**Long-range mapping drone with vertical take-off**

**Who and why**
- Small survey firms and university labs order from our catalogue. They map quarries, farms and coastlines where there is no runway.
- One person carries, assembles and flies the aircraft, and replaces damaged pieces.

**Product**
- A battery-electric fixed-wing drone that takes off and lands vertically, then cruises on its wing.

**Volume and cost**
- 100 a year.
- Build cost aim: 6,000 euros without camera.

**Performance**
- Payload: 3 kg at most. Full endurance is needed only up to 1.2 kg.
- Cruise: near 20 m/s on 340 W, for 3.5 hours.
- Supply: 44.4 V nominal, to suit our chargers.
- Strength: a 3 g gust at full take-off mass.

**Mass and size**
- Take-off mass: 13.5 kg at most.
- Ready to fly with the standard camera: 11.37 kg.
- Span: 2.8 m at most.
- Packed for a car: no piece longer than 1.6 m.
- Field assembly without tools.

**Must fit**
- Standard camera: 370 g, body 100 x 74 x 42 mm, lens 60 mm across and 32 mm long, looking down. It has four M3 threads on 84 x 50 mm, and needs 7.4 V and 5 W.

**Environment**
- Outdoors, -20 to 60 °C, IP45.
- Stands on short grass, with every propeller at least 30 mm clear of the ground.

**Design reasoning**

**What the brief adds up to**

- Weight is 13.5 × 9.81 = 132 N, and 397 N in the 3 g gust. About 125 N of that acts on each wing outside its lift rotors.
- Energy is 340 W × 3.5 h = 1,190 Wh, or 27 Ah at 44.4 V.
- The full payload pulls 3 × 9.81 × 3 = 88 N on its mount.

**1. Hover and cruise get separate drives**

A plain multicopter would draw about 65 A, so 27 Ah would last 25 minutes. Tilting rotors would save motors but put a loaded pivot and its actuator at each one. I use four fixed lift rotors and one pusher. The price is four parked propellers in cruise.

- **Lift.** Each motor gives 55 N, so 220 N against 132 N, a ratio of 1.66. Hover needs 33 N each. With a 406 mm propeller at 60% efficiency that is about 560 W, or 0.85 N m at 6,300 rpm. The motor is rated 0.9 N m, with a peak of 1.8. As the 60% is assumed and the margin only 6%, a hot hover on the bench must show whether a larger motor is needed.
- **Pusher.** A 12 inch pitch advances 0.305 m a turn, so 20 m/s needs at least 3,930 rpm. There, 340 W is at most 0.83 N m against 1.4 rated.

**2. A wing that comes apart**

A one-piece 2.5 m wing breaks the 1.6 m packing limit. Each panel slides on two carbon joiners, 20 and 10 mm, and one M5 knurled screw locks it. In the gust the root carries about 91 N m. The 20/17 mm main joiner has a section modulus of 375 mm³, so it sees 243 MPa. The supplier must state the tube's bending strength, and the pressure at the sleeve's end must be worked out.

Wing area is about 0.54 m². At 13.5 kg and 20 m/s the lift coefficient is already 1.0.

**3. Price chooses the skin, mass overrules it**

Hand-laid carbon sandwich would save an estimated 0.7 kg, as 1.2 m² of skin weighs 1.3 kg in ASA and about 0.6 kg in sandwich, but costs mould time and skilled hours on every aircraft. At 100 a year and 6,000 euros I choose vacuum-formed ASA, 1.0 mm on the wing and 1.1 mm on the fuselage. The mass check below overturns this choice.

Such thin plastic buckles unless it is held, so laser-cut ASA webs stand 25.5 to 39 mm apart in the inner wing. A 29 mm bay buckles near 3.6 × 2,200 × (1/29)² = 9.4 MPa, and the 39 mm bay near 5. I estimate 3.5 MPa in the gust.

ASA moves far more with heat than carbon. The 278 mm inner bay shrinks about 1.1 mm from 20 to -20 °C. Each wing tube is therefore bonded at one rib only, slides in the others, and has about 1.2 mm of end room.

**4. Booms that keep the rotors upright**

A round boom would need a jig to align its two motors. A square carbon tube, 20 x 20 x 1.5 mm, does it with its flats. One rotor at 55 N bends it at the front mount by 55 × 0.369 = 20 N m, or 32 MPa.

The rotors stand 388 mm ahead of and behind their common middle. This leaves the rear discs about 15 mm behind the trailing edge in plan.

Two aluminium yokes on each tube seat on aluminium hardpoints through the wing, so the M5 screws clamp metal and not nylon. The front pilot has a round bore. The rear one has an 11.5 mm slot for its 9 mm pin, because the nylon between them grows about 1 mm over the temperature range. A peg keeps each boom off the wrong wing.

**5. Balance with any payload**

The payload plate is centred 80 mm behind the wing's leading edge, close to the rotors' middle at 98 mm. Two 6-cell 27 Ah packs lie in series in the nose. Sliding 4.8 kg of packs by 30 mm moves the balance point about 11 mm, and a screwed stop fixes them. For 3 kg of payload, 16 Ah packs go in against the stop's foremost place.

**6. Tail, feet and pusher clearance**

Two V-panels do the work of three surfaces and come off with one screw each. At 30 m/s a panel may carry 25 N. This puts about 65 MPa in its 10 mm 7075 spigot at the cross hole.

The pusher's axis is 240 mm up and its blade is 203 mm long. A ventral fin that reaches the ground leaves 37 mm, and two boom legs complete the stance. Wheels would add drag and do nothing for a vertical landing.

**7. Control surfaces**

At full throw and 30 m/s an aileron needs about 0.5 × 551 Pa × 0.017 m² × 0.047 m = 0.22 N m. The smaller ruddervators need less. The servos give 0.35 N m rated and 1 N m peak. Arm and horn are both 16 mm, so the ratio is 1:1. Hinges are 2 mm pins in bores reamed to 2.03 mm.

**8. Rain, air and current**

- Inlets under the wing turn the air up through a trap and 0.9 mm slits. Hatches close on foam gaskets, and each bay drains.
- One hole in the firewall passes the pusher's leads, and sealant fills it. Air holes beside it would be 9 mm wide, where IP45 stops a 1 mm wire. The slits under the tail let the air out, with 280 mm² against 260 mm² at the inlets, and the motor draws its own air through the notches in its base.
- The power board hangs face down over a window in the centre deck, so its terminals are reached through the payload opening.
- A 150 A fuse joins the packs. The motor branches have no fuses, because one that opened would drop the aircraft.
- Blind-mate plugs connect wings and booms. The pusher's two supply leads run one above the other along the right wall, away from the compass. Two silicone hoses join the pitot probe to its sensor.

**Making, at 100 a year**

- **Vacuum forming:** fuselage halves and wing skins. They are open shapes without undercuts, and their openings are routed. Sandwich skins will be laid by hand in moulds instead.
- **Nylon powder printing, PA12:** hatches, tail cone, tips, surfaces, pods and thick ribs. Hollow pieces need powder exits, and hinge bores are reamed.
- **Laser cutting:** varnished 3 mm plywood frames and decks with tabs and slots; ASA ribs and webs, or plywood ones under sandwich skins; aluminium motor plates.
- **Turning:** hardpoints, yokes, firewall and probe socket in 6061-T6. The rear hardpoints and the yokes are also milled.
- **Bought:** motors, controllers, propellers, servos, packs, carbon tubes, plugs and avionics.

**Assembly**

1. Tab the frames, decks and centre ribs into one core.
2. Bond the core, nose frame, hatch rims and tail cone between the fuselage halves.
3. Slot the ribs and webs together, hinge the aileron, and close the skins in a cradle that sets the twist.
4. Bond yokes, saddle, leg and pods to each boom tube.
5. Fit electronics and packs through the hatches.
6. Add wings, booms and tail panels with eight knurled screws.

**Service**

- Wings, booms, tail panels and propellers are replaced singly. The rubber foot pads peel off.

**Check against the brief**

- **Payload 3 kg:** missed within the take-off limit, as the next line shows. The mount's 88 N is still to be tested.
- **Take-off mass 13.5 kg:** missed. I estimate 13.9 kg with leads, so about 2.6 kg of payload stays within the limit on the 16 Ah packs, and about 0.8 kg on the 27 Ah ones. The skins must become sandwich, with carbon faces on the wing and glass on the fuselage, where carbon would screen the radio. The wing's thin ribs and webs must become plywood, as ASA would shrink against the carbon. That gives 13.9 - 0.7 = 13.2 kg, but the 0.3 kg to spare rests on estimates, so a finished aircraft must be weighed.
- **Ready to fly 11.37 kg:** missed. The estimate is 12.6 kg, plus about 0.5 kg of leads. Plastic skins account for about 0.7 kg of the excess. Sandwich leaves 12.4 kg; the buyer must say if that will do.
- **3.5 hours:** missed. Two minutes of hover and a 15% reserve leave about 920 Wh, or 162 minutes at 340 W. The packs need (1,190 + 96) / 0.85 = 1,513 Wh, or 34 Ah, and at the faster cruise below up to (453 × 3.5 + 96) / 0.85 = 1,978 Wh, or 45 Ah. Today's cells would add at least 1.3 kg, but with 1.2 kg of payload only 13.5 - (12.4 - 0.37 + 1.2) = 0.3 kg is free, so denser ones must be found that still feed all five motors; if none hold enough, the flight time goes back to the buyer.
- **340 W at 20 m/s:** to be tested. With a maximum lift coefficient of 1.2 the full-mass stall is about 18 m/s, so the margin is thin and heavy flights must go faster. The autopilot is set to hold cruise at 1.2 times the stall speed or more: 1.2 × 18.3 = 22 m/s at full mass, and 21 m/s at 12.4 kg with the standard camera. Power grows at most with the cube of speed, to 340 × (22/20)³ = 453 W; flight tests must measure it and the stall speed. The buyer must be asked whether 22 m/s is near enough to 20; if not, the wing must grow.
- **44.4 V:** met, 2 × 22.2 V in series.
- **3 g gust:** to be tested with a proof load on the sandwich skins. The joiner and skin figures above are on paper only, and the skin's only for ASA at room temperature. The sandwich's buckling and the joiner's margin must be worked out first.
- **Span:** met, 2.5 m against 2.8 m.
- **Packed length:** met, 1.44 m from probe tip to pusher shaft against 1.6 m.
- **Assembly without tools:** met, as long as the propellers stay on the booms and the tail. Assembly by one person is to be tried: until the booms are on, the fuselage has only its fin to stand on, and the assembly stand it needs isn't in the model yet.
- **Camera:** mounting and supply met. Its plate has the 84 x 50 mm pattern and a 64 mm lens hole, and a regulator gives it 7.4 V at up to 2 A, or 14.8 W against 5 W. The window clears 62 mm, as one that clears 46 mm would cut into the view of a 60 mm lens. The brief gives no view angle, so the view is still to be tested, and dark corners would ask for a larger window.
- **-20 to 60 °C:** sliding joints provided, to be tested together with the bonds of the nylon ribs to carbon skins. Packs and electronics must be bought for this range, and the capacity that cells lose at -20 °C must be added to the packs' size.
- **IP45:** missed for the whole aircraft, as the servo covers have 4 mm slots. Rubber boots that follow the arms through their swing must be worked out, with sealant round the covers. The motors and pods are open, so the motors and lift controllers are bought to IP45. The bays still need a jet test, and the drives a heat test.
- **Ground clearance 30 mm:** met, 37 mm at the pusher.
- **Volume of 100 a year:** to be checked. No process needs hard tooling, but six sandwich skins an aircraft make 600 lay-ups a year, and a moulder with room for them must be found.
- **Cost:** not costed. Formed skins, laser-cut frames and printed shells serve it. Sandwich skins, denser packs and IP45 drives raise it, so they must be priced first.

**Open points**

- The model that follows doesn't have the sandwich skins with their plywood ribs and webs, the denser packs, the servos' boots or the assembly stand.
- Skins, packs and boots hold up its release; the proof load holds up the first flight.

design.py (build123d, millimetres) builds the pieces and their assembly, and ends with product, the parts list, where each made piece names the folder of its shop programs. Its other words: bodies: what moves as one, the first standing still; joins: how the copies of a body hold; joints: a tree, each at 0 in the pose drawn; flexible: thin and springy; loops: pins that close a linkage; cables: drawn only; order: each copy with the way it comes from, and how far; show: about six seconds of the product at work; in_place: wound, tied or threaded where it sits; yearly: how many are made in a year; spec: the ratings, loads, sizes and flows of such a product; turn: leaves its place by turning; drives: what moves each axis; tools: tool points with their payload; balances: it walks, flies, swims or balances. Part 1 of 4:

FILE: design.py
import functools
import math

from build123d import *

# x runs to the left wing tip, y aft from the wing's root leading edge, z up from the feet. Of a handed pair, the odd copy is on the left.

GLUE = 0.1  # bond line
PARTING = 0.09  # each formed half stands so far off the parting plane, for its bond line
FILL = 0.2  # bond line on the free side and at the trimmed ends of formed skins
SOCKET_GAP = 0.2  # bond line in a printed socket
SEAM = 0.5  # gap round hatches and covers
PLY = 3  # frames
WALL = 1.0  # printed shells
CLEAR = {3: 3.4, 4: 4.5, 5: 5.5}  # holes for screws
INSERT = 5  # length of the M3 heat-set inserts; their holes are 4 across

# Fuselage: y, half width, belly, back, fullness (2 is an ellipse)
HULL = [(-358, 7, 140, 154, 2), (-338, 32, 123, 171, 2.1), (-290, 62, 106, 200, 2.25), (-200, 90, 95, 234, 2.4), (-100, 101, 92, 257, 2.4),
        (0, 103, 92, 268, 2.4), (130, 99, 93, 273, 2.4), (270, 87, 103, 271, 2.35), (420, 68, 131, 266, 2.3), (570, 48, 167, 262, 2.2),
        (700, 34, 196, 262, 2.1), (800, 28, 209, 264, 2), (902, 25, 215, 265, 2)]
NOSE, TAIL_END = HULL[0][0], HULL[-1][0]
NOSE_TIP = NOSE - 1  # where the nose would close without the probe's socket
PROBE_Z, THRUST_Z = (HULL[0][2] + HULL[0][3]) / 2, (HULL[-1][2] + HULL[-1][3]) / 2
SECTIONS = 30
SHELL = 1.1
LAP, LAPS = (20, 0.5), {"spine": (10, 286, 1), "front keel": (-180, 3, -1), "rear keel": (293, 540, -1)}  # strips behind the seam: y from and to, above or below
CONE_Y, CONE_LAP, CONE_WALL = 660, 14, 1.2  # the tail cone is a piece of its own

# Openings, seen from the side: y, z and the radius of each corner
OPENINGS = {"nose": [(-290, 232, 0), (-276, 180, 8), (-185, 206, 600), (-44, 227, 14), (-8, 290, 0), (-150, 310, 0)],
            "rear": [(303, 290, 0), (305, 236, 14), (505, 236, 14), (535, 290, 0)],
            "payload": [(18, 70, 0), (278, 70, 0), (278, 165, 14), (18, 165, 14)]}  # the payload bay is 260 long
LATCHES = {"nose": [(48, -39)], "rear": [(27, 505)]}  # x, y
KEEL_LATCHES, SIDE_LATCHES, SIDE_LATCH_Z = (29, 267), (75, 221), 154  # the payload cover's, along y
PEGS = {"nose": [(20, -269)], "rear": [(27, 317)], "payload": []}
PEG_D, PEG_LEN, PEG_LEAN, PEG_PLAY, PEG_PAD = 5, 14, 26, 0.5, 3  # a hatch is drawn off its pegs up and aft
LEDGE, RIM, HATCH_EDGE, GASKET, GASKET_FREE, GASKET_AT = 8, 1.2, 1.8, 2, 3, (0.8, 4.8)
LUG_D, LUG_TOP, LUG_H, GUSSET_D, LATCH_SEAT = 11, 2.5, 11.5, 36, 1
FERRULE_D, FERRULE_FLANGE, LATCH_WAIST, LATCH_LEN, LATCH_THREAD = 5.5, (8, 2), 2.2, 10, 4  # captive latch screws: the thread draws back into the ferrule
LATCH_FLOAT, COVER_SEAM = 0.8, 1.2  # the nylon payload cover grows and shrinks against its opening, so the screws float each way in their ferrules, and its end seams are wider
BAY_Y, BAY_POSTS = 80, (120, 74)  # the payload's plate lies just ahead of the centre of mass, and its posts stand on two of the cover's hoops
HOOP, HOOPS = 10, {"nose": ((-250, -190, -130, -70), 9.5), "rear": ((334, 384, 434, 484), 9.5),
                   "payload": ((BAY_Y - BAY_POSTS[1] / 2, BAY_Y + BAY_POSTS[1] / 2, 190, 248), 18)}  # ribs in the hatches: y, and from the edge
ROOT_SLOTS = [(88, 233, 48, 24, 8), (169, 228, 78, 20, 8)]  # under the root fairings: y, z, length, height, radius
AIR_INLET, TRAP_DEPTH, TRAP_SLOPE, TRAP_WALL = (225, 202, 44, 12, 5.5), 24, 5, 1.2  # under the wing
SLIT, SLIT_PITCH = 0.9, 1.8  # printed grilles and drains stop a 1 mm wire
DRAINS, DRAIN_D, DRAIN_SCREEN = [(16, -192), (16, -8), (16, 298), (7, 552)], 3, (8, 0.2)  # in the belly, at the foot of each bay: x, y
COVER_DRAINS, COVER_DRAIN_LEN = [(0, 38), (25, 46), (-25, 46), (25, 114), (-25, 114), (0, 123), (0, 196), (0, 254)], 14  # in the payload cover, between its hoops and beside the window's seat: x, y
ANTENNAS, ANTENNA_D, ANTENNA_H, SEAT_D, SEAT_H, ANTENNA_SCREWS = {"front": 238, "rear": 580}, 56, 11, 32, 7, 18
LIGHT_Y, LIGHT_D, LIGHT_T, LIGHT_SEAT, LEAD_X, LEAD_HOLE, LEAD_SEAL = 117, 30, 1.5, 1.2, 8, 5, 12
PROBE_D, PROBE_OUT, PROBE_IN, NOSE_BLOCK = 5, 100, 64, (3, 5, 8, 12)
SOCKET_D, SOCKET_LEN, SOCKET_FLANGE_D, SOCKET_FLANGE, SOCKET_BREAK = 8, 14, 12, 2, 0.5

# Frames in the fuselage
NOSE_FRAME, BATTERY_FRAME, BAY_FRAME, TAIL_FRAME, TRAY_FORMER = -303, 5, 288, 542, -185  # front faces
TRAY_Z, TRAY_FRONT, DECK_Z, TAB, TAB_X = 113, -278, 186, 16, 32
CENTRE_RIB_X, CENTRE_RIB_TOP, RIB_TAB_Z = 55, 252, 214
BATTERY, STRAPS, STRAP = (59, 205, 88), (-135, -55), (20, 1.5)
STOP, STOP_T, STOP_X, STOP_SHIFTS = (88, 16, 20), 4, 30, (0, 15, 30)  # the packs slide forward to balance, and a stop is screwed down ahead of them
LIGHT_PACK, LIGHT_SHIFT, LIGHT_STRAP = (47, 190, 76), 60, -210  # 6S 16 Ah packs for the full payload: the stop's foremost place, and the slots that the rear strap moves to
PACK_LEAD_SWAY = 24  # the packs' leads lie in an S, and straighten as the packs slide forward
GRIP, GRIPS = (116, 30, 1), (-180, -30)  # rubber strips under the packs
PACK_Z, PACK_FRONT, PACK_ROOM = TRAY_Z + PLY + GRIP[2], BATTERY_FRAME - BATTERY[1], 2
BATTERY_PLUG, BATTERY_PLUG_AT, POLE = (16, 34, 24), (24, -13, 228), 8  # its body, the middle of its mating face, and a pole's distance from that
FUSE, FUSE_Z = (52, 22, 18), 160
LINK_Y, LINK_X, CRUISE_GROMMETS, SENSOR_LEAD = 26, 16, [(-67, 216), (-68, 199)], (66, 197)  # where leads pass the deck and the frames: y and x, or x and z
TEE_NUT = (4.2, 11, 0.8)  # barrel, flange, its thickness
BOARD, BOARD_R, BOARD_Y, BOARD_HOLES = (96, 72, 2), 4, 76, (88, 64)  # it hangs face down over a window in the centre deck, so its terminals, plugs and fuses are reached through the payload opening
SHELF_Z = 212  # the board's shelf between the centre ribs keeps it out of the payload bay
TERMINALS = {"battery": (24, -25, 13, 10), "far wing": (6.5, 27, 9, 7), "cruise": (18.5, 27, 9, 7), "near wing": (30.5, 27, 9, 7)}  # on the board, plus at x and minus at -x: x, y, width, height
PRESS_PITCH, PRESS_HOLE = 2.54, 1.5  # the terminals stand on grids of press-fit pins
OUTLETS, OUTLET_Y, SENSE_PLUG = {"servo": 15, "avionics": 27, "payload": 39}, 16.5, (-22, -5.2)  # on the board: the fused plugs of the regulators, and the plug to the autopilot
PILOT, PILOT_Y, PAD, RADIO, RADIO_X, REGULATOR = (44, 84, 16), 350, (14, 14, 4), (30, 56, 13), 43, (38, 428)
SMALL_REGULATOR, AVIONICS_REGULATOR, PAYLOAD_REGULATOR = (18, 36, 9), (-36, 474), (-30, 242)
SWITCH_Y, SWITCH_Z, SWITCH_D, SWITCH_DEPTH = 272, 199, 7, 4.5  # the arming switch, under the left wing
CRUISE_ESC, CRUISE_ESC_Y, CRUISE_ESC_HOLES = (38, 78, 22), 452, 88
CAMERA_Z, CAMERA, CAMERA_HOLES, LENS_D, WINDOW_D, WINDOW_Z = 135, (100, 74, 42), (84, 50), 60, 68, 97  # the window's seat runs into the cover's hoops in front and behind
PAYLOAD_PLUG_Y = 235

# Wing, in its own frame: x from the root, y from the root's leading edge, z from the chord plane
ROOT_X, ROOT_Z, DIHEDRAL, INCIDENCE = 105, 227, 1.5, 2
PANEL, ROOT_CHORD, SWEEP, TAPER = 1040, 276, 0.085, 0.112
WING_THICK, WING_CAMBER, EDGE = 0.14, 0.022, 1.0  # EDGE: half the trailing edge
SKIN, TRAILING_BEVEL = 1.0, 2
TIP = [(1064, 0.7, 4, 91, 248), (1087, 4, 14, 98, 249), (1109, 11.5, 26, 112, 252), (1127, 22, 36, 136, 257), (1139, 32, 43, 170, 262),
       (1145, 38, 47, 218, 266)]  # curled tip: x, z, lean, leading edge, trailing edge
TIP_LAP = 14  # the tip is a piece of its own
FAIRING = [(0, 0), (-8, 0.3), (-17, 1.4), (-27, 3.3), (-40, 6), (-60, 8)]  # root fairing: x, swell
SPAR_Y, SPAR_Z, SPAR_D, SPAR_RIB = 124, 3.7, 20, 7  # it ends past that rib
GROWTH = 1.2  # room at the ends of the carbon tubes: the inner wing shrinks by 1.1 at -20 C
ROOT_RIB, BLOCK_W, BLOCK_FLANGE, BLOCK_WEB, RIB_END = 18, 30, 2.5, 4, 0.93
RIB_HOLES, LOOM_Y = (38, 71, 98, 124, 152, 181, 224), 152
AILERON, AILERON_Y, AILERON_Z, AILERON_HORN, AILERON_TRAVEL = (612, 982), 208, 2.9, 665, 20  # hinge at 75% of the chord
SKIN_END, WEB_Y, NOTCH_R = AILERON_Y - 5, AILERON_Y - 12, 2.5
RIB_T, WEB_T, SLOT_PLAY, WEB_EDGE, WEB_PAST = 1.5, 1, 0.2, 5, 4  # ribs and webs slot into each other by halves, which spaces and squares them
RIBS = (112, 200, 400, 505, AILERON[0] - SEAM - RIB_T / 2, 735, 860, AILERON[1] + SEAM + RIB_T / 2)
INNER_WEBS = (58, 84, 111.5, 137, 166, 205)  # y, from the root rib to the boom block
OUTER_WEBS = ((58, 4), (84, 6), (111.5, 8), (137, 8), (166, 5))  # y and the last rib, from the boom block outward
HINGE_SOCKET = (10, 12)  # a blind socket behind the rib holds each of the aileron's pins
AILERON_NOTCH = (sum(AILERON) / 2, SKIN_END + 50, AILERON[1] - AILERON[0] + 2 * SEAM, 100, NOTCH_R)  # x, y, length, width, radius
JOINERS, JOINER_BREAK = {"main": (98, 233, 20, 405), "rear": (195, 226.7, 10, 302)}, 0.5  # in the aircraft's frame: y, z, diameter, reach of the sleeve
END_PLAY, CAP_T = 0.5, 1  # caps on the wings' sleeves shut the joiners in
TIE_Y, TIE_Z, TIE_W, TIE_T, LOCK_X = 76, 229, 14, 5, 115  # the bar that the wing locks screw into
BUSH_D, BUSH_LEN, BUSH_BORE, BUSH_BREAK = 10, 10, 5.3, 0.4
LOCK_SCREWS = (25, 35, 20)  # lengths of the wing's, and of the boom's front and rear one
ROOT_PLUG_Z, PLUG, PLUG_POLE, TAIL_PLUG = 229, (12, 30, 14), 7, (6, 12, 8)

# V-tail, in its own frame: x along the panel from the centre plane
TAIL_Z, TAIL_ANGLE, TAIL_THICK, TAIL_EDGE = 222, 34.5, 0.11, 0.5
TAIL_ROOT, TAIL_SPAN = 42, 340
TAIL_LEAD, TAIL_CHORD, TAIL_SWEEP, TAIL_TAPER = 672, 206, 0.34, 0.32  # run on to x = 0
TAIL_TIP = [(349, 2, 0), (356, 9, 0.5), (362, 21, 2), (365, 38, 6)]  # x, rounding of the leading and the trailing edge
RUDDER, RUDDER_SHARE, RUDDER_HORN, RUDDER_TRAVEL = (58, 334), 0.7, 146, 25
SPIGOT_Y, SPIGOT_D, SPIGOT, SPIGOT_BREAK, TAIL_LOCK, TAIL_SEAT = 760, 10, (10, 100), 0.8, 52, 11.5
SLIP = 0.1  # play of spigots and pins in their drilled bores
PIVOT_PLAY = 0.03  # of the hinges and the linkage, in reamed bores
TAIL_PIN_Y, TAIL_PIN, TAIL_PLUG_Y = 718, (4, 30), 786
TAIL_WEB = (96, 320, 0.29, 2)  # x from and to, share of the chord, thickness
FIN = [(226, 676, 888, 0.06), (4, 836, 892, 0.16)]
FIN_TENON = (9, 770, 825, 198, 213)  # width, y from and to, z from and to
FIN_ROD = (790, 17.5, 205)  # y at the top, lean, length
VENTS, VENT_LEN, VENT_SLITS = (690, 702, 714, 726), 13, 3  # air outlets under the tail
LIMBER_D = 10  # an arch at the foot of the spigots' web lets any water behind it run forward to the drain
FIREWALL_D, FIREWALL_LEN, FIREWALL_T, FIREWALL_BREAK = 46, 13, 3, 0.5
FIREWALL_BORE, FIREWALL_HOLE, FIREWALL_SCREW = 39, 16, 7.5
WINDOW_HOLE, WINDOW_R = 9, 14.5  # the four windows of the cruise motor's base; the firewall has a hole under one only, for the leads, and sealant fills it

# Booms
BOOM_X, BOOM_Z, BOOM_D = 398, 203, 32
TUBE, TUBE_WALL, TUBE_R, TUBE_START = 20, 1.5, 1.5, 42  # one square carbon tube runs from pod to pod, and its flats set both motors upright; it starts so far from a rotor's axis
COLLAR, CHANNEL = 10, 9  # collars seat the shells on the tube, and the leads pass them in channels at its sides
ROTOR_MID, ROTOR_ARM, SADDLE_HALF = 98, 388, 185  # a boom's outside is a saddle and two arms
ARM = ROTOR_ARM - SADDLE_HALF
SADDLE = [(-87, 16, 16, 2), (-57, 16, 16.5, 2), (-25, 16.5, 20, 2.2), (5, 17.5, 27, 2.5), (35, 18.5, 33, 2.8), (80, 19, 35, 3), (130, 19, 35, 3),
          (180, 19, 33, 3), (218, 18.5, 28, 2.8), (251, 17, 21, 2.3), (283, 16, 16, 2)]  # y, half width, height over the axis, fullness
BOOM_SCREWS, BOOM_PLUG = (79, 210), (12, 30, 9)
SEAT_Z, YOKE_D, YOKE_LEG, FOOT_T, POST_D = 218, 28, 14, 3, 12  # each boom screw draws a yoke on the tube against the foot of a hardpoint in the wing, metal on metal
PIN_D, PIN_LEN, PIN_PLAY, PIN_BREAK = 9, 10, (0.1, 0.3), 0.8  # the yokes' pilots are 4 deep in the front and the rear hardpoint before the plug meets its socket
PIN_SLOT, SLOT_HOLE, SLOT_COLLAR = 11.5, 7.5, (15, 13)  # the wing grows and shrinks against the carbon tube, so the rear pilot lies in a slot along the boom: its length, the screw's hole, the collar round it
REAR_FOOT_D, FOOT_FLAT, FOOT_LIP = 26, 10, (8, 1.8, 2)  # the rear foot has room in the saddle's well, and its flat lies against a lip on the boom block, which aligns the slot
PLUG_FLOAT = 0.5  # of the boom's plug, each way along the boom
KEY, KEY_D, KEY_TOP = (9, 46), 6, 229  # a peg on the outer side keeps each boom off the wrong wing: x, y
POD = [(22, -17), (32.5, -12.5), (37.5, -2), (35.8, 7), (31.8, 12)]  # radius, height
NECK = [(24, 26, 13.5), (38, 20.5, 15.6), (56, 17.2, 16), (80, 16, 16)]  # y, half width, half height
LEG = [(194, -14, 72, 0.14), (4, 44, 82, 0.23)]
LEG_FORK, FORK_CHEEK, LEG_SOLID = (2, 56, 207), 1.6, 162  # the leg's head straddles the tube: y from and to, top; the blade is solid above that height
SHOE, FOOT_PAD = (11, 2.5), 2  # the shoe: width, height; a rubber pad under it takes the wear, and is peeled off and renewed
LEG_ROD_D, LEG_ROD = 6, (16, 12, 183)  # carbon rod down to the foot, against buckling in a hard landing: y at the top, lean, length
PLATE_D, PLATE_T, PLATE_Z, PLATE_SCREWS, PILLAR_D, PILLAR_SEAT = 60, 4, 3, 26, 10.5, -5.5
POD_SLEEVE_D, POD_SLEEVE_BORE, POD_SLEEVE_FLANGE, POD_SLEEVE_BREAK = 5, 3.2, (7, 1), 0.3  # sleeves in the pillars take the screws' pull, so no nylon is clamped
PLATE_SLOT, PLATE_SLOTS, EDGE_GUARD = (20, 8), 22, 0.5  # a nylon strip lines the hole where a motor's leads pass
LIFT_ESC, LIFT_ESC_Z = (24, 46, 11), -13.5

# Drives
LIFT = dict(bell=57, height=30, stator=50, stack=12, shaft=6, seat=20, holes=25, screw=3, stud=(4, 5))  # 5012 outrunner, four M3 on 25
CRUISE = dict(bell=49, height=50, stator=41, stack=25, shaft=6, seat=22, holes=30, screw=4, stud=(8, 26))  # 4125 outrunner, four M4 on 30
BASE_T, BEARING = 6, (13, 5)
HUB_D, HUB_T, HUB_SCREWS, WASHER_T, PUSHER_HUB = 22, 6, 12, 2, 12  # 16 inch propellers; the usual hub with two M3, 12 apart
LIFT_BLADE = [(7, 15, 0.3), (22, 19, 0.22), (40, 33, 0.12), (62, 43, 0.085), (95, 40, 0.075), (135, 32, 0.07), (175, 23, 0.07), (196, 17, 0.07), (203, 8, 0.1)]  # radius, chord, thickness
PUSHER_BLADE = [(7, 15, 0.5), (24, 18, 0.4), (48, 26, 0.2), (80, 33, 0.12), (115, 31, 0.1), (150, 24, 0.09), (182, 16, 0.09), (197, 10, 0.1), (203, 5, 0.16)]
PROP_ANGLES, PUSHER_ANGLE = (89, 48, -48, 73), 22
SERVO, SERVO_EARS, SERVO_COVER, COVER_X, COVER_T = (30, 30, 10), [(-14, 18.5), (-14, -18.5), (-37.5, 0)], (50, 46), -17, 1
LEAD_TUNNEL = (13, 7)  # the servo's plug passes it, and lies behind it with its spare lead
HORN, HORN_T, HINGE_PIN = 16, 2, (2, 20)  # servo arm and horn are alike: a parallelogram
PUSHROD, ROD_D, ROD_LEN = 42, 2, 26  # from pin to pin; the threaded rod sets it within 2 each way
CLEVIS_D, CLEVIS_FLATS, CLEVIS_SLOT, CLEVIS_THROAT, CLEVIS_LEN = 6, 5.2, 2.4, 7, 14
CLIP = (1.5, 4, 0.4)  # E-clip: groove, outside, thickness

# Standoffs of the power board
STANDOFF_M = 3  # both threads, major diameter
STANDOFF_PITCH = 0.5  # thread pitch
STANDOFF_L = 25  # length of the hexagon, the height that it gives
STANDOFF_STUD = 6  # stud length
STANDOFF_AF = 5.5  # width across flats
STANDOFF_DEPTH = 6  # female thread depth

# Grommets
GROMMET_HOLE = 12  # hole in the panel
GROMMET_T = 3  # panel thickness
GROMMET_BORE = 8  # bore, for the cable
GROMMET_OD = 16  # flange diameter
GROMMET_F = 2  # flange thickness, each side
GROMMET_H = 7  # height over all
GROMMET_SKIN = 0  # skin that closes the bore at the outer face, 0 if open

WING = Pos(ROOT_X, 0, ROOT_Z) * Rot(Y=-DIHEDRAL) * Rot(X=-INCIDENCE)
IN_WING = WING.inverse()
TAIL = Pos(0, 0, TAIL_Z) * Rot(Y=-TAIL_ANGLE)
ALONG_X, ALONG_Y = Rot(Y=90), Rot(X=-90)
UP, DOWN = (Align.CENTER, Align.CENTER, Align.MIN), (Align.CENTER, Align.CENTER, Align.MAX)


# ---------------------------------------------------------------- lines and bodies

def block(x0, x1, y0, y1, z0, z1):
    return Solid.make_box(x1 - x0, y1 - y0, z1 - z0, Plane((x0, y0, z0)))


def rod(place, d, start, end):
    return Solid.make_cylinder(d / 2, end - start, Plane(place * Pos(0, 0, start)))


def lofted(sections, ruled=False):
    return Solid.make_loft([s.outer_wire() for s in sections], ruled)


def across(place):
    """The same place on the right side."""
    p = Plane(place)
    origin, x, z = (Vector(-v.X, v.Y, v.Z) for v in (p.origin, p.x_dir, p.z_dir))
    return Location(Plane(origin, -x, z))


def pair(*places, turn=0):
    return [p for place in places for p in (place, across(place) * Rot(Z=turn))]


def mirrored(part):
    return part.mirror(Plane.YZ)


def curve(points, periodic=False):
    return Edge.make_spline([Vector(p) for p in points], periodic=periodic, parameters=list(range(len(points) + periodic)))


def closed(*edges):
    """A face from curves that run head to tail, with straight lines across the gaps."""
    gaps = [Edge.make_line(a @ 1, b @ 0) if (a @ 1 - b @ 0).length > 1e-5 else None for a, b in zip(edges, edges[1:] + edges[:1])]
    return Face(Wire([e for two in zip(edges, gaps) for e in two if e]))


def oval_points(y, half, low, mid, high, full, count=24):
    points = []
    for k in range(count):
        c, s = math.cos(2 * math.pi * k / count), math.sin(2 * math.pi * k / count)
        r = (abs(c) ** full + abs(s) ** full) ** (-1 / full)
        points.append((half * c * r, y, mid + s * r * (high - mid if s > 0 else mid - low)))
    return points


def oval(y, *sizes):
    """A cross-section at y from half width, belly, middle, back and fullness."""
    return Face(Wire([curve(oval_points(y, *sizes), periodic=True)]))


def hull_row(y):
    """Half width, belly, back and fullness at y, on fair curves through the rows."""
    us, u = [math.sqrt(r[0] - NOSE_TIP) for r in HULL], math.sqrt(y - NOSE_TIP)
    k = max(i for i in range(len(us) - 1) if us[i] <= u or i == 0)
    h, row = us[k + 1] - us[k], []
    t = (u - us[k]) / h
    for c in range(1, 5):
        rates = [(b[c] - a[c]) / (q - p) for a, b, p, q in zip(HULL, HULL[1:], us, us[1:])]
        slopes = [rates[0], *((a * (r - q) + b * (q - p)) / (r - p) for a, b, p, q, r in zip(rates, rates[1:], us, us[1:], us[2:])), rates[-1]]
        row.append((1 + 2 * t) * (1 - t) ** 2 * HULL[k][c] + t * (1 - t) ** 2 * h * slopes[k] + t * t * (3 - 2 * t) * HULL[k + 1][c] + t * t * (t - 1) * h * slopes[k + 1])
    return row


def hull_sizes(y, depth=0.0):
    """Half width, belly, middle, back and fullness, so deep under the outside."""
    row = hull_row(y)
    inset = [min(depth * math.hypot(1, (b - a) / 0.2), depth + 1.6) for a, b in zip(row, hull_row(y + 0.2))]
    low, high = row[1] + inset[1], row[2] - inset[2]
    return row[0] - inset[0], low, (low + high) / 2, high, row[3]


def hull_z(x, y, side=1, depth=0.0):
    half, _, mid, high, full = hull_sizes(y, depth)
    return mid + side * (high - mid) * (1 - abs(x / half) ** full) ** (1 / full)


def hull_x(y, z, depth=0.0):
    half, _, mid, high, full = hull_sizes(y, depth)
    return half * max(1 - abs((z - mid) / (high - mid)) ** full, 0) ** (1 / full)


def on_hull(x, y, side=1):
    """A place on the back or the belly, with z straight out of the skin."""
    z = hull_z(x, y, side)
    normal = Vector(z - hull_z(x + 0.1, y, side), z - hull_z(x, y + 0.1, side), 0.1) * side
    return Location(Plane((x, y, z), normal.cross(Vector(0, 1, 0)), normal))


def hull_stations():
    """They crowd toward the nose; the last but one lies on the tail cone's joint."""
    a, b = math.sqrt(NOSE - NOSE_TIP), math.sqrt(CONE_Y - NOSE_TIP)
    return [NOSE_TIP + (a + (b - a) * k / SECTIONS) ** 2 for k in range(SECTIONS + 2)]


@functools.cache
def hull(depth=0.0):
    """The fuselage as one solid, so deep under the outside."""
    return lofted([oval(y, *hull_sizes(y, depth)) for y in hull_stations()])


@functools.cache
def lining(depth):
    """The same without the tip of the nose, for what lies deeper."""
    return lofted([oval(y, *hull_sizes(y, depth)) for y in hull_stations() if y > NOSE + 35])


@functools.cache
def cone(depth=0.0):
    return lofted([oval(y, *hull_sizes(y, depth)) for y in range(CONE_Y - 25, TAIL_END + 25, 25)])


def opening(name, grow=0.0):
    """The outline of a hatch in y and z."""
    with BuildSketch() as outline:
        Polygon(*[corner[:2] for corner in OPENINGS[name]], align=None)
        for y, z, radius in OPENINGS[name]:
            if radius:
                fillet(outline.vertices().sort_by_distance((y, z, 0))[0], radius)
        if grow:
            offset(amount=grow, kind=Kind.INTERSECTION)
    return outline.sketch.face()


def through(name, grow=0.0):
    """That outline drawn right across the fuselage."""
    return Solid.extrude(Plane.YZ.offset(-150) * opening(name, grow), (300, 0, 0))


def latch_places(name):
    if name == "payload":
        return [*(on_hull(0, y, -1) for y in KEEL_LATCHES), *pair(*(on_hull(hull_x(y, SIDE_LATCH_Z), y, -1) for y in SIDE_LATCHES))]
    return pair(*[on_hull(*latch) for latch in LATCHES[name]])


def peg_places(name):
    return pair(*[Pos(x, y, hull_z(x, y)) * Rot(X=-PEG_LEAN) for x, y in PEGS[name]])


def peg_seats(name):
    return pair(*[on_hull(x, y) for x, y in PEGS[name]])


def foil_point(r, chord, thick, camber=0.0, depth=0.0, edge=EDGE):
    """A point of a four-digit aerofoil: r runs from -1 (trailing edge, below) by 0 (nose) to 1 (trailing edge, above)."""
    def outside(r):
        u = r * r
        half = 5 * thick * chord * (0.2969 * abs(r) - 0.126 * u - 0.3516 * u ** 2 + 0.2843 * u ** 3 - 0.1036 * u ** 4) + edge * u
        return Vector(0, u * chord, 5.2 * camber * chord * u * (1 - u) * (1 - u / 2) + math.copysign(half, r))
    way = (outside(r + 1e-5) - outside(r - 1e-5)).normalized()
    return outside(r) + Vector(0, way.Z, -way.Y) * depth


def foil_curve(x, row, start, end, depth=0.0, count=28):
    lead, chord, thick, camber, edge = row
    return curve([Vector(x, lead, 0) + foil_point(start + (end - start) * k / count, chord, thick, camber, depth, edge) for k in range(count + 1)])


def foil(x, row, depth=0.0, to=1.0):
    """An aerofoil across x, so deep under its outside, cut off at the share to of its chord. row: leading edge, chord, thickness, camber, edge."""
    return closed(foil_curve(x, row, -math.sqrt(to), math.sqrt(to), depth))


def wing_row(x):
    return SWEEP * x, ROOT_CHORD - TAPER * x, WING_THICK, WING_CAMBER, EDGE


def tail_row(x):
    return TAIL_LEAD + TAIL_SWEEP * x, TAIL_CHORD - TAIL_TAPER * x, TAIL_THICK, 0, TAIL_EDGE


def surface_z(row, y, side, depth=0.0):
    lead, chord, thick, camber, edge = row
    return foil_point(side * math.sqrt((y - lead) / chord), chord, thick, camber, depth, edge).Z


def wing_body(x0, x1, depth=0.0, to=1.0):
    return lofted([foil(x, wing_row(x), depth, to) for x in (x0, x1)], ruled=True)


def tail_body(x0, x1, depth=0.0, to=1.0):
    return lofted([foil(x, tail_row(x), depth, to) for x in (x0, x1)], ruled=True)


def wing_level(x, y, side):
    """Height of the wing's top or underside above the floor."""
    return (WING * Pos(x - ROOT_X, y, surface_z(wing_row(x - ROOT_X), y, side))).position.Z


def blade_sections(rows, depth=0.0, to=1.0):
    """Level sections of a leg or fin."""
    return [Pos(0, 0, z) * ALONG_X * foil(0, (lead, trail - lead, thick, 0, TAIL_EDGE), depth, to) for z, lead, trail, thick in rows]


def rudder_y(x):
    return tail_row(x)[0] + RUDDER_SHARE * tail_row(x)[1]


def servo_place(hinge, row):
    """Where a servo lies, flush with the underside and a pushrod's length ahead of the hinge; x is its output's axis."""
    y = hinge.position.Y - PUSHROD
    rise = surface_z(row, y, -1) + SERVO[2] / 2 + COVER_T - 0.2 - hinge.position.Z
    slope = math.degrees(math.atan2(surface_z(row, y + 20, -1) - surface_z(row, y - 20, -1), 40))
    return hinge * Pos(0, -math.sqrt(PUSHROD ** 2 - rise ** 2), rise) * Rot(X=slope)


RUDDER_SWEEP = math.degrees(math.atan(rudder_y(1) - rudder_y(0)))
AILERON_HINGE = Pos(AILERON_HORN, AILERON_Y, AILERON_Z)
RUDDER_HINGE = Pos(RUDDER_HORN, rudder_y(RUDDER_HORN), 0) * Rot(Z=RUDDER_SWEEP)
WING_SERVO = servo_place(AILERON_HINGE, wing_row(AILERON_HORN + COVER_X))
TAIL_SERVO = servo_place(RUDDER_HINGE, tail_row(RUDDER_HORN + COVER_X))
AILERON_PINS = [Pos(x - HINGE_PIN[1] / 2, AILERON_Y, AILERON_Z) * ALONG_X for x in (AILERON[0] - 2, AILERON[1] + 2)]
RUDDER_PINS = [Pos(x, rudder_y(x), 0) * Rot(Z=RUDDER_SWEEP) * ALONG_X * Pos(0, 0, -HINGE_PIN[1] / 2) for x in (RUDDER[0] - 2, RUDDER[1] + 2)]
LOCKS = [Pos(x, y, math.ceil(wing_level(x, y, 1) + 1.5)) for x, y in [(LOCK_X, TIE_Y), *((BOOM_X, y) for y in BOOM_SCREWS)]]  # tops of the bush and the hardpoints
BOOM_SEATS = [Pos(BOOM_X, y, SEAT_Z) for y in BOOM_SCREWS]
BOOM_KEY = Pos(BOOM_X + KEY[0], KEY[1], KEY_TOP)
SWITCH = Pos(round(hull_x(SWITCH_Y, SWITCH_Z) - SWITCH_DEPTH), SWITCH_Y, SWITCH_Z) * ALONG_X
LIGHT = on_hull(0, LIGHT_Y) * Rot(Z=180) * Pos(0, 0, LIGHT_SEAT)
ROOT_PLUG = Pos(ROOT_X, LOOM_Y, ROOT_PLUG_Z) * Rot(Y=-90)
TUBE_TOP, TUBE_BOTTOM = BOOM_Z + TUBE / 2 + GLUE, BOOM_Z - TUBE / 2 - GLUE
BOOM_PLUG_AT = Pos(BOOM_X, LOOM_Y, TUBE_TOP + BOOM_PLUG[2])
TAIL_PLUG_AT = Pos(TAIL_ROOT, TAIL_PLUG_Y, 0) * Rot(Y=-90)
LEG_ROD_AT, FIN_ROD_AT = (Pos(0, y, top - 1) * Rot(X=lean) * Pos(0, 0, -length) for (y, lean, length), top in ((LEG_ROD, TUBE_BOTTOM), (FIN_ROD, FIN_TENON[4] - 0.5)))
BLOCK_FACES = BOOM_X - ROOT_X - BLOCK_W / 2, BOOM_X - ROOT_X + BLOCK_W / 2
WEBS = {**{f"Inner web {k}": (y, ROOT_RIB + GLUE, BLOCK_FACES[0] - GLUE) for k, y in enumerate(INNER_WEBS, 1)},
        **{f"Outer web {k}": (y, BLOCK_FACES[1] + GLUE, RIBS[last - 1] + WEB_PAST) for k, (y, last) in enumerate(OUTER_WEBS, 1)},
        "Aileron web": (WEB_Y, BLOCK_FACES[1] + GLUE, RIBS[-1] + WEB_PAST)}  # y, x from and to
STOP_HOLES = [(side * STOP_X, PACK_FRONT - shift - (STOP[1] + STOP_T) / 2) for shift in (*STOP_SHIFTS, LIGHT_SHIFT) for side in (1, -1)]
PAYLOAD_PLUG = Pos(0, PAYLOAD_PLUG_Y, DECK_Z)
FIREWALL = Pos(0, TAIL_END, THRUST_Z) * ALONG_Y
FIREWALL_SCREWS = [FIREWALL * Rot(Z=45 + 90 * k) * Pos(FIREWALL_D / 2 + 2.5, 0, -FIREWALL_SCREW) * ALONG_X for k in range(4)]


def joiner_place(name):
    return Pos(0, *JOINERS[name][:2]) * ALONG_X


def sleeve_d(name):
    return JOINERS[name][2] + 2


def corners(sizes):
    return [(a * sizes[0] / 2, b * sizes[1] / 2) for b in (-1, 1) for a in (1, -1)]


def circle(radius, start=0):
    return [Rot(Z=start + 90 * k) * Pos(radius, 0, 0) for k in range(4)]


def plug_pocket(place, size, start, end):
    """Two of its walls locate the plug; the printing tolerance lies at the other two."""
    loose = 2 * SOCKET_GAP - GLUE
    return place * block(-size[0] / 2 - GLUE, size[0] / 2 + loose, -size[1] / 2 - GLUE, size[1] / 2 + loose, start, end)


def tenon(sizes, grow=0.0):
    width, y0, y1, z0, z1 = sizes
    return block(-width / 2 - grow, width / 2 + grow, y0 - grow, y1 + grow, z0 - grow, z1 + grow)


# ---------------------------------------------------------------- fuselage

@functools.cache
def fuselage_half():
    with BuildPart() as half:
        add(hull())
        add(hull(SHELL), mode=Mode.SUBTRACT)
        add(block(-150, -PARTING, NOSE + GLUE, CONE_Y - FILL, 0, 400), mode=Mode.INTERSECT)
        for name in OPENINGS:
            add(through(name), mode=Mode.SUBTRACT)
        with BuildSketch(Plane.YZ):
            for y, z, length, height, radius in (*ROOT_SLOTS, AIR_INLET):
                with Locations((y, z)):
                    RectangleRounded(length, height, radius)
        extrude(amount=-150, mode=Mode.SUBTRACT)
    return half.part


def make_fuselage_right():
    return fuselage_half()


def make_fuselage_left():
    with BuildPart() as half:
        add(mirrored(fuselage_half()))
        with Locations(*[(LEAD_X, y, hull_z(LEAD_X, y)) for y in (LIGHT_Y, *ANTENNAS.values())]):
            Cylinder(LEAD_HOLE / 2, 10, mode=Mode.SUBTRACT)  # leads of the light and the antennas
        with Locations(*[on_hull(x, y, -1) for x, y in DRAINS]):
            Cylinder(DRAIN_D / 2, 10, mode=Mode.SUBTRACT)
        with Locations(SWITCH):
            Cylinder((SWITCH_D + 1) / 2, 4 * SWITCH_DEPTH, mode=Mode.SUBTRACT)
    return half.part


def make_lap_strip(name):
    """Bonded behind the seam of the two halves"""
    start, end, side = LAPS[name]
    with BuildPart() as strip:
        add(hull(SHELL + GLUE))
        add(block(-LAP[0] / 2, LAP[0] / 2, start, end, *((DECK_Z, 400) if side > 0 else (0, DECK_Z))), mode=Mode.INTERSECT)
        add(hull(SHELL + GLUE + LAP[1]), mode=Mode.SUBTRACT)
        with Locations(*[(LEAD_X, y, hull_z(LEAD_X, y)) for y in (LIGHT_Y, ANTENNAS["front"])]):
            Cylinder(LEAD_HOLE / 2 + 1, 10, mode=Mode.SUBTRACT)
    return strip.part


def hatch_ribs(name):
    """Hoops, and a stringer along each side, which hold a hatch's edge to its gasket"""
    ys, inset = HOOPS[name]
    with BuildSketch() as bays:
        add(opening(name, -inset - RIM))
        with Locations(*[(y, 0) for y in ys]):
            Rectangle(RIM, 800, mode=Mode.SUBTRACT)
    with BuildPart() as ribs:
        with BuildSketch(Plane.YZ):
            add(opening(name, -inset))
            add(bays.sketch, mode=Mode.SUBTRACT)
            with Locations(((ys[0] + ys[-1]) / 2, 0)):
                Rectangle(ys[-1] - ys[0] + RIM, 800, mode=Mode.INTERSECT)
        extrude(amount=150, both=True)
        add(lining(SHELL + HOOP), mode=Mode.SUBTRACT)
        if name == "nose":  # room for the packs, wherever they stand
            half = BATTERY[0] + STRAP[1] + PACK_ROOM
            add(block(-half, half, PACK_FRONT - STOP_SHIFTS[-1] - PACK_ROOM, BATTERY_FRAME, PACK_Z, PACK_Z + BATTERY[2] + PACK_ROOM), mode=Mode.SUBTRACT)
    return ribs.part


def peg(place):
    return rod(place, PEG_D, 1.5 - PEG_LEN, 6) + Solid.make_cone(PEG_D / 2 - 0.8, PEG_D / 2, 1.5, Plane(place * Pos(0, 0, -PEG_LEN)))


def hatch(name, inside=()):
    """A piece of the skin with a thicker edge, ribs, pegs in front and seats for its latch screws."""
    with BuildPart() as room:
        add(hull(SHELL))
        add(through(name, -GASKET_AT[1] - 0.4), mode=Mode.INTERSECT)
        add(lining(HATCH_EDGE))
        add(hatch_ribs(name), mode=Mode.SUBTRACT)
        for solid in (*(rod(p, LUG_D - 2, -LUG_TOP, 1) for p in latch_places(name)), *(rod(p, LUG_D, -PEG_PAD, 1) for p in peg_seats(name)), *map(peg, peg_places(name)), *inside):
            add(solid, mode=Mode.SUBTRACT)
    with BuildPart() as lid:
        add(hull())
        add(through(name, -SEAM), mode=Mode.INTERSECT)
        add([rod(p, LUG_D - 2, -2, LATCH_SEAT) for p in latch_places(name)])
        add(room.part, mode=Mode.SUBTRACT)
        with Locations(*latch_places(name)):
            Cylinder(FERRULE_D / 2 + SOCKET_GAP, 8, mode=Mode.SUBTRACT)
    return lid.part


def make_nose_hatch():
    return hatch("nose")


def make_rear_hatch():
    return hatch("rear")


def make_payload_cover():
    """The detachable payload module: posts for the camera's plate, a seat for its window, and drains"""
    posts = [Pos(x, BAY_Y + y, CAMERA_Z - PLY) for x, y in corners(BAY_POSTS)]
    window = Pos(0, BAY_Y, WINDOW_Z)
    with BuildPart() as cover:
        add(hatch("payload", [*(rod(p, 9, -60, 0) for p in posts), rod(window, WINDOW_D + 6, -20, 2)]))
        for end in (-1, 1):
            add(Pos(0, end * (COVER_SEAM - SEAM), 0) * through("payload", -SEAM), mode=Mode.INTERSECT)
        with Locations(*posts):
            Cylinder(2, INSERT + 2, align=DOWN, mode=Mode.SUBTRACT)
        with Locations(window):
            Cylinder(WINDOW_D / 2 + SOCKET_GAP, 5, align=UP, mode=Mode.SUBTRACT)
            Cylinder(WINDOW_D / 2 - 3, 20, mode=Mode.SUBTRACT)
        with Locations(*[(x, y, hull_z(x, y, -1)) for x, y in COVER_DRAINS]):
            Box(COVER_DRAIN_LEN, SLIT, 8, mode=Mode.SUBTRACT)
    return cover.part


def rim(name):
    """Bonded under the edge of an opening: a recessed ledge for the gasket, and gusseted lugs for pegs and latches"""
    ledge = HATCH_EDGE + GASKET
    gussets = [Solid.make_cone(LUG_D / 2 - 0.5, GUSSET_D / 2, LUG_H - 1.5, Plane(p * Pos(0, 0, 0.5 - LUG_H))) for p in latch_places(name) + peg_seats(name)]
    with BuildPart() as room:
        add(lining(SHELL + RIM))
        add(through(name, RIM) - lining(ledge + RIM), mode=Mode.SUBTRACT)
        add(gussets, mode=Mode.SUBTRACT)
    with BuildPart() as frame:
        add(hull(SHELL))
        add(through(name, LEDGE) - through(name, 0.2 - LEDGE), mode=Mode.INTERSECT)
        add(room.part, mode=Mode.SUBTRACT)
        add(through(name) - lining(ledge), mode=Mode.SUBTRACT)
        add([rod(p, LUG_D, -LUG_H, -LUG_TOP) for p in latch_places(name)])
        for place in peg_places(name):
            add(rod(place, LUG_D, -PEG_LEN - 1, 8) & lining(ledge + 0.3))
            add(rod(place * Pos(0, PEG_PLAY / 2 - 0.05, 0), PEG_D + PEG_PLAY, -2 * PEG_LEN, 8), mode=Mode.SUBTRACT)  # the play lies aft, so the peg holds the hatch down
        add([rod(p, 4, 1.5 - LUG_H, 0) for p in latch_places(name)], mode=Mode.SUBTRACT)
    return frame.part


def make_nose_rim():
    return rim("nose")


def make_rear_rim():
    return rim("rear")


def make_payload_rim():
    return rim("payload")


def make_gasket(name):
    """Foam tape at its free thickness; the hatch squeezes it by a third."""
    with BuildPart() as tape:
        add(lining(HATCH_EDGE + GASKET - GASKET_FREE))
        add(through(name, -GASKET_AT[0]) - through(name, -GASKET_AT[1]), mode=Mode.INTERSECT)
        add(lining(HATCH_EDGE + GASKET), mode=Mode.SUBTRACT)
    return tape.part


@functools.cache
def make_root_fairing_left():
    rows = [(x, (-swell, ROOT_CHORD + 4 * swell, (WING_THICK * ROOT_CHORD + 2 * swell) / (ROOT_CHORD + 4 * swell), WING_CAMBER, EDGE + swell / 3)) for x, swell in FAIRING]
    ridge = WING * Pos(-5, 125, surface_z(wing_row(0), 125, 1) - 0.6) * Rot(X=-4.5)
    with BuildPart() as fairing:
        loft([WING * foil(x, row) for x, row in rows])
        with BuildSketch(ridge):  # ridge behind the lock screw
            add(closed(Edge.make_three_point_arc((0, -38), (3.6, 0), (0, 38))))
        revolve(axis=Axis(ridge.position, Plane(ridge).y_dir))
        add(WING * Solid.extrude(foil(-PLY, wing_row(0), 1.6, 0.86), (-70, 0, 0)), mode=Mode.SUBTRACT)
        add(hull(-FILL), mode=Mode.SUBTRACT)
        for name in JOINERS:
            add(rod(joiner_place(name), sleeve_d(name) + 2 * SOCKET_GAP, 0, ROOT_X + 5), mode=Mode.SUBTRACT)
        add(tie_slot(SOCKET_GAP), mode=Mode.SUBTRACT)
        add(plug_pocket(ROOT_PLUG, PLUG, -2, 2 * PLUG[2]), mode=Mode.SUBTRACT)
    return fairing.part


def make_root_fairing_right():
    return mirrored(make_root_fairing_left())


def tie_slot(gap):
    return block(0, LOCK_X + 20, TIE_Y - TIE_W / 2 - gap, TIE_Y + TIE_W / 2 + gap, TIE_Z - gap, TIE_Z + TIE_T + gap)


@functools.cache
def make_air_duct_left():
    """A flush inlet with a water trap: drops strike its end wall and run out over the sloping floor, while the air turns up through a grille"""
    y, z, length, height, _ = AIR_INLET
    x, front, back = hull_x(y, z), y - length / 2, y + length / 2
    with BuildPart() as trap:
        with BuildSketch(Plane.XY.offset(z)):
            Polygon((x + 9, front), (x + 9, back), (x - TRAP_DEPTH, back), (x - TRAP_DEPTH, y), (x - 1.5, front), align=None)
        extrude(amount=height / 2, both=True)
        with Locations(Pos(x + 2, y, z - height / 2) * Rot(Y=TRAP_SLOPE)):
            Box(4 * TRAP_DEPTH, 2 * length, height, align=DOWN, mode=Mode.SUBTRACT)
    with BuildPart() as duct:
        with BuildSketch(Plane.XY.offset(z + height / 2 + TRAP_WALL)):
            Polygon((x + 8, front - 5), (x + 8, back + 3), (x - TRAP_DEPTH - TRAP_WALL, back + 3), (x - TRAP_DEPTH - TRAP_WALL, y - 1), (x - 2, front - 5), align=None)
        extrude(amount=height + 2 * TRAP_WALL, dir=(0, 0, -1))
        add(hull(SHELL + GLUE), mode=Mode.INTERSECT)
        add(trap.part, mode=Mode.SUBTRACT)
        with Locations((x - 0.7 * TRAP_DEPTH, (y + back) / 2, z + height / 2)):
            with GridLocations(0, SLIT_PITCH, 1, int(length / 2 / SLIT_PITCH)):
                Box(TRAP_DEPTH / 2, SLIT, 4 * TRAP_WALL, mode=Mode.SUBTRACT)
    return duct.part


def make_air_duct_right():
    return mirrored(make_air_duct_left())


def make_switch_mount():
    """Backs the skin round the arming switch"""
    with BuildPart() as mount:
        with Locations(SWITCH):
            Cylinder(SWITCH_D + 1, 2 * SWITCH_DEPTH, align=UP)
            Cylinder(SWITCH_D / 2 + SOCKET_GAP, 2 * SWITCH_DEPTH, align=UP, mode=Mode.SUBTRACT)
        add(hull(SHELL + GLUE), mode=Mode.INTERSECT)
    return mount.part


def antenna_place(name):
    return Pos(0, ANTENNAS[name], round(hull_z(0, ANTENNAS[name])) + SEAT_H)


def antenna_seat(name):
    top = antenna_place(name)
    with BuildPart() as seat:
        with Locations(top):
            Cylinder(SEAT_D / 2, 2 * SEAT_H, align=DOWN)
            with GridLocations(0, ANTENNA_SCREWS, 1, 2):
                Cylinder(2, 3 * SEAT_H, align=DOWN, mode=Mode.SUBTRACT)
            with Locations((LEAD_X, 0)):
                Cylinder(LEAD_HOLE / 2, 3 * SEAT_H, align=DOWN, mode=Mode.SUBTRACT)
                Cylinder(LEAD_SEAL / 2 + SOCKET_GAP, GASKET, align=DOWN, mode=Mode.SUBTRACT)  # for a foam ring round the lead
        add(hull(-FILL), mode=Mode.SUBTRACT)
    return seat.part


def make_front_antenna_seat():
    return antenna_seat("front")


def make_rear_antenna_seat():
    return antenna_seat("rear")


def make_light_bezel():
    """Follows the back, and holds the night light flush."""
    with BuildPart() as bezel:
        with Locations(LIGHT):
            with Locations((0, 0, LIGHT_T)):
                Cylinder(LIGHT_D / 2 + 2, 8, align=DOWN)
            chamfer(bezel.edges().group_by(Axis.Z)[-1], 0.6)
            Cylinder(LIGHT_D / 2 + SOCKET_GAP, 2 * LIGHT_T, align=UP, mode=Mode.SUBTRACT)
            with Locations((LEAD_X, 0)):
                Cylinder(LEAD_HOLE / 2, 20, mode=Mode.SUBTRACT)
        add(hull(-FILL), mode=Mode.SUBTRACT)
    return bezel.part


def make_nose_block():
    """Fills the tip of the nose and takes the probe's socket"""
    with BuildPart() as tip:
        loft([oval(NOSE + y, *hull_sizes(NOSE + y, SHELL + GLUE)) for y in NOSE_BLOCK])
        with Locations(Pos(0, NOSE, PROBE_Z) * ALONG_Y):
            Cylinder(SOCKET_D / 2 + SOCKET_GAP, SOCKET_LEN, align=UP, mode=Mode.SUBTRACT)
    return tip.part


def make_probe_socket():
    with BuildPart() as socket:
        Cylinder(SOCKET_FLANGE_D / 2, SOCKET_FLANGE, align=UP)
        Cylinder(SOCKET_D / 2, SOCKET_LEN, align=DOWN)
        chamfer(socket.edges().group_by(Axis.Z)[0] + socket.edges().group_by(Axis.Z)[-1], SOCKET_BREAK)
        Hole(PROBE_D / 2 + 0.05)
    return socket.part


def make_tail_cone():
    """Carries the V-tail's stubs and sockets, the ventral fin's mortise and the seat of the firewall."""
    sides = pair(TAIL)
    stub, stub_room = tail_body(18, TAIL_ROOT), tail_body(19, TAIL_ROOT - 2, CONE_WALL, 0.84)
    web = block(-50, 50, SPIGOT_Y - 1, SPIGOT_Y + 1, 150, TAIL_Z + 16) - rod(Pos(0, SPIGOT_Y, hull_z(0, SPIGOT_Y, -1)) * ALONG_Y, LIMBER_D, -2, 2)
    bosses = [*(rod(p, SPIGOT_D + 6, -5, TAIL_ROOT + 1) for p in pair(TAIL * Pos(0, SPIGOT_Y, 0) * ALONG_X)),
              *(rod(p, TAIL_PIN[0] + 5, TAIL_ROOT - 17, TAIL_ROOT + 1) for p in pair(TAIL * Pos(0, TAIL_PIN_Y, 0) * ALONG_X)),
              web, tenon(FIN_TENON, 2.5), rod(FIREWALL, 70, -FIREWALL_LEN - 3, 10)]
    with BuildPart() as room:
        add(cone(CONE_WALL) & block(-60, 60, CONE_Y + 4, TAIL_END, 150, 300))
        add([sides[0] * stub_room, sides[1] * mirrored(stub_room)])
        add(bosses, mode=Mode.SUBTRACT)
    with BuildPart() as tail:
        add(cone() & block(-60, 60, CONE_Y, TAIL_END, 150, 300))
        add(hull(SHELL + 2 * GLUE) & block(-60, 60, CONE_Y - CONE_LAP, CONE_Y + 1, 150, 300))
        add([sides[0] * stub, sides[1] * mirrored(stub)])
        add(room.part, mode=Mode.SUBTRACT)
        add(hull(SHELL + 2 * GLUE + CONE_WALL) & block(-60, 60, CONE_Y - CONE_LAP - 1, CONE_Y + 6, 150, 300), mode=Mode.SUBTRACT)
        add([rod(p, SPIGOT_D + 2 * SOCKET_GAP, SPIGOT[0], TAIL_ROOT + 2) for p in pair(TAIL * Pos(0, SPIGOT_Y, 0) * ALONG_X)], mode=Mode.SUBTRACT)
        add([rod(p, TAIL_PIN[0] + 2 * SOCKET_GAP, TAIL_ROOT - TAIL_PIN[1] / 2, TAIL_ROOT + 2) for p in pair(TAIL * Pos(0, TAIL_PIN_Y, 0) * ALONG_X)], mode=Mode.SUBTRACT)
        add([plug_pocket(p, TAIL_PLUG, -1, 2 * TAIL_PLUG[2]) for p in pair(TAIL * TAIL_PLUG_AT)], mode=Mode.SUBTRACT)
        add(tenon(FIN_TENON, SOCKET_GAP), mode=Mode.SUBTRACT)
        add([rod(FIREWALL, FIREWALL_D + 2 * SOCKET_GAP, -FIREWALL_LEN, 1), rod(FIREWALL, FIREWALL_BORE, -2 * FIREWALL_LEN, -1)], mode=Mode.SUBTRACT)
        add([rod(p, 7, -1.5, 0) for p in FIREWALL_SCREWS])
        add([rod(p, CLEAR[3], -4, 1) for p in FIREWALL_SCREWS], mode=Mode.SUBTRACT)
        with BuildSketch(Plane.YZ):
            with Locations(*[Pos(y, hull_z(0, y, -1) + VENT_LEN) * Rot(Z=70) for y in VENTS]):
                with GridLocations(0, SLIT_PITCH, 1, VENT_SLITS):
                    Rectangle(VENT_LEN, SLIT)
        extrude(amount=50, both=True, mode=Mode.SUBTRACT)
    return tail.part


def shoe_outline(rows):
    _, lead, trail, _ = rows[-1]
    with BuildSketch() as outline:
        with Locations((0, (lead + trail) / 2)):
            SlotOverall(trail - lead + 6, SHOE[0], rotation=90)
    return outline.sketch

def blade(rows, seat, head, ys, solid, place, length):
    """A fin or leg that follows the body above it, with a head on top, a shoe below, and a web round its carbon rod; it is hollow below the height solid."""
    room = lofted(blade_sections(rows, WALL, 0.78), ruled=True) & block(-20, 20, -100, 1000, rows[-1][0] + 6, solid)
    with BuildPart() as fin:
        loft(blade_sections(rows), ruled=True)
        add(seat, mode=Mode.SUBTRACT)
        add(head)
        add(room - place * block(-10, 10, -LEG_ROD_D / 2 - 1.2, LEG_ROD_D / 2 + 1.2, -20, length), mode=Mode.SUBTRACT)
        with BuildSketch(Plane.XY.offset(FOOT_PAD)):
            add(shoe_outline(rows))
        extrude(amount=SHOE[1])
        add(rod(place, LEG_ROD_D + 2 * SOCKET_GAP, 0, length + 5), mode=Mode.SUBTRACT)
        with Locations(*[(0, y, solid - 3) for y in ys]):
            Cylinder(2, 60, align=UP, mode=Mode.SUBTRACT)  # the powder runs out here
    return fin.part


def foot_pad(rows):
    with BuildPart() as pad:
        with BuildSketch():
            add(shoe_outline(rows))
        extrude(amount=FOOT_PAD)
    return pad.part


def make_fin_pad():
    return foot_pad(FIN)


def make_ventral_fin():
    return blade(FIN, cone(), tenon(FIN_TENON), (FIN_TENON[1] + 5, FIN_TENON[2] - 4), FIN_TENON[3] - 6, FIN_ROD_AT, FIN_ROD[2])


def make_firewall():
    with BuildPart() as cup:
        Cylinder(FIREWALL_D / 2, FIREWALL_LEN, align=DOWN)
        chamfer(cup.edges().group_by(Axis.Z)[0], FIREWALL_BREAK)
        with Locations((0, 0, -FIREWALL_T)):
            Cylinder(FIREWALL_BORE / 2, FIREWALL_LEN, align=DOWN, mode=Mode.SUBTRACT)
        Hole(FIREWALL_HOLE / 2)  # clears the shaft's end
        with Locations(circle(WINDOW_R, 225)[0]):  # the motor's leads
            Hole(WINDOW_HOLE / 2)
        with Locations(*circle(CRUISE["holes"] / 2)):
            Hole(CLEAR[4] / 2)
        add([rod(FIREWALL.inverse() * p, 3, -8, 0) for p in FIREWALL_SCREWS], mode=Mode.SUBTRACT)
    return cup.part


# ---------------------------------------------------------------- frames in the fuselage

def frame_outline(y, depth=SHELL + GLUE):
    """The inside of the skin at a frame's smaller face, in x and z."""
    y = min((y, y + PLY), key=lambda at: hull_row(at)[0])
    return Rot(X=-90) * oval(0, *hull_sizes(y, depth))


def tab_slots(z, x=TAB_X):
    with BuildSketch() as slots:
        with Locations((x, z + PLY / 2), (-x, z + PLY / 2)):
            Rectangle(TAB + 0.2, PLY + 0.2)
    return slots.sketch


def rib_slots():
    with BuildSketch() as slots:
        with Locations((CENTRE_RIB_X, RIB_TAB_Z), (-CENTRE_RIB_X, RIB_TAB_Z)):
            Rectangle(PLY + 0.2, TAB + 0.2)
    return slots.sketch


def deck_outline(front, back, z, tabs):
    """A level plate that runs out to the skin, with tabs at its ends."""
    ys = [front + (back - front) * k / 8 for k in range(9)]
    edge = [(min(hull_x(y, level, SHELL + 2 * GLUE) for level in (z, z + PLY)), y) for y in ys]
    with BuildSketch() as plate:
        add(closed(curve(edge), curve([(-x, y) for x, y in reversed(edge)])))
        with Locations(*[(side * x, y) for x, y in tabs for side in (1, -1)]):
            Rectangle(TAB, 2 * PLY)
    return plate.sketch


def make_nose_frame():
    with BuildPart() as frame:
        with BuildSketch():
            add(frame_outline(NOSE_FRAME))
            with Locations((0, PROBE_Z)):
                Circle(PROBE_D / 2 + SOCKET_GAP, mode=Mode.SUBTRACT)  # holds the probe's tail
                with Locations((29, 0), (-29, 0)):
                    SlotOverall(40, 22, rotation=90, mode=Mode.SUBTRACT)
        extrude(amount=PLY)
    return frame.part


def make_tray_former():
    with BuildPart() as former:
        with BuildSketch():
            add(frame_outline(TRAY_FORMER))
            with Locations((0, TRAY_Z)):
                Rectangle(124, 60, align=(Align.CENTER, Align.MAX), mode=Mode.INTERSECT)
        extrude(amount=PLY)
    return former.part


def make_battery_frame():
    with BuildPart() as frame:
        with BuildSketch():
            add(frame_outline(BATTERY_FRAME))
            add([tab_slots(TRAY_Z), tab_slots(DECK_Z), tab_slots(DECK_Z, 2 * TAB_X + 6), rib_slots()], mode=Mode.SUBTRACT)
            with Locations((55, 151), (-55, 151)):
                RectangleRounded(48, 46, 14, mode=Mode.SUBTRACT)
            with Locations(SENSOR_LEAD):
                Circle(4, mode=Mode.SUBTRACT)
            with Locations((0, 251)):
                SlotOverall(64, 12, mode=Mode.SUBTRACT)  # air to the packs
            with Locations(*[(side * BATTERY_PLUG_AT[0], BATTERY_PLUG_AT[2]) for side in (1, -1)]):
                Rectangle(BATTERY_PLUG[1] + 2 * GLUE, BATTERY_PLUG[0] + 2 * GLUE, mode=Mode.SUBTRACT)
        extrude(amount=PLY)
    return frame.part


def make_bay_frame():
    with BuildPart() as frame:
        with BuildSketch():
            add(frame_outline(BAY_FRAME))
            add([tab_slots(DECK_Z, 18), tab_slots(DECK_Z, 58), rib_slots()], mode=Mode.SUBTRACT)
            with Locations(*CRUISE_GROMMETS):
                Circle(GROMMET_HOLE / 2, mode=Mode.SUBTRACT)
            with Locations((0, 226)):
                RectangleRounded(92, 58, 16, mode=Mode.SUBTRACT)
            with Locations((0, 150)):
                RectangleRounded(110, 50, 22, mode=Mode.SUBTRACT)
        extrude(amount=PLY)
    return frame.part


def make_tail_frame():
    with BuildPart() as frame:
        with BuildSketch():
            add(frame_outline(TAIL_FRAME))
            add(tab_slots(DECK_Z, 18), mode=Mode.SUBTRACT)
            with Locations((0, 223)):
                RectangleRounded(70, 52, 22, mode=Mode.SUBTRACT)
        extrude(amount=PLY)
    return frame.part


def make_battery_tray():
    with BuildPart() as tray:
        with BuildSketch():
            add(deck_outline(TRAY_FRONT, BATTERY_FRAME, TRAY_Z, [(TAB_X, BATTERY_FRAME)]))
            straps = [*((BATTERY[0], y) for y in STRAPS), (LIGHT_PACK[0], LIGHT_STRAP)]
            with Locations(*[(side * (x + 1), y) for x, y in straps for side in (1, -1)]):
                Rectangle(STRAP[1] + 1.5, STRAP[0] + 2, mode=Mode.SUBTRACT)
            with Locations((0, sum(GRIPS) / 2)):
                with GridLocations(BATTERY[0], 0, 2, 1):
                    RectangleRounded(34, 112, 12, mode=Mode.SUBTRACT)
            with Locations(*STOP_HOLES):
                Circle(TEE_NUT[0] / 2 + GLUE, mode=Mode.SUBTRACT)
        extrude(amount=PLY)
    return tray.part


def make_battery_stop():
    """A ribbed angle that both packs butt against; they stand at +y."""
    width, depth, height = STOP
    with BuildPart() as stop:
        with BuildSketch(Plane.YZ):
            Polygon((0, 0), (0, height), (-STOP_T / 2, height), (-depth, STOP_T), (-depth, 0), align=None)
        extrude(amount=width / 2, both=True)
        with Locations((0, -STOP_T / 2, STOP_T)):
            with GridLocations(STOP_X / 2, 0, 7, 1):
                Box(STOP_X / 2 - 2, depth, height, align=(Align.CENTER, Align.MAX, Align.MIN), mode=Mode.SUBTRACT)
        with Locations(*[(x, y - PACK_FRONT) for x, y in STOP_HOLES[:2]]):
            Hole(CLEAR[3] / 2)
    return stop.part
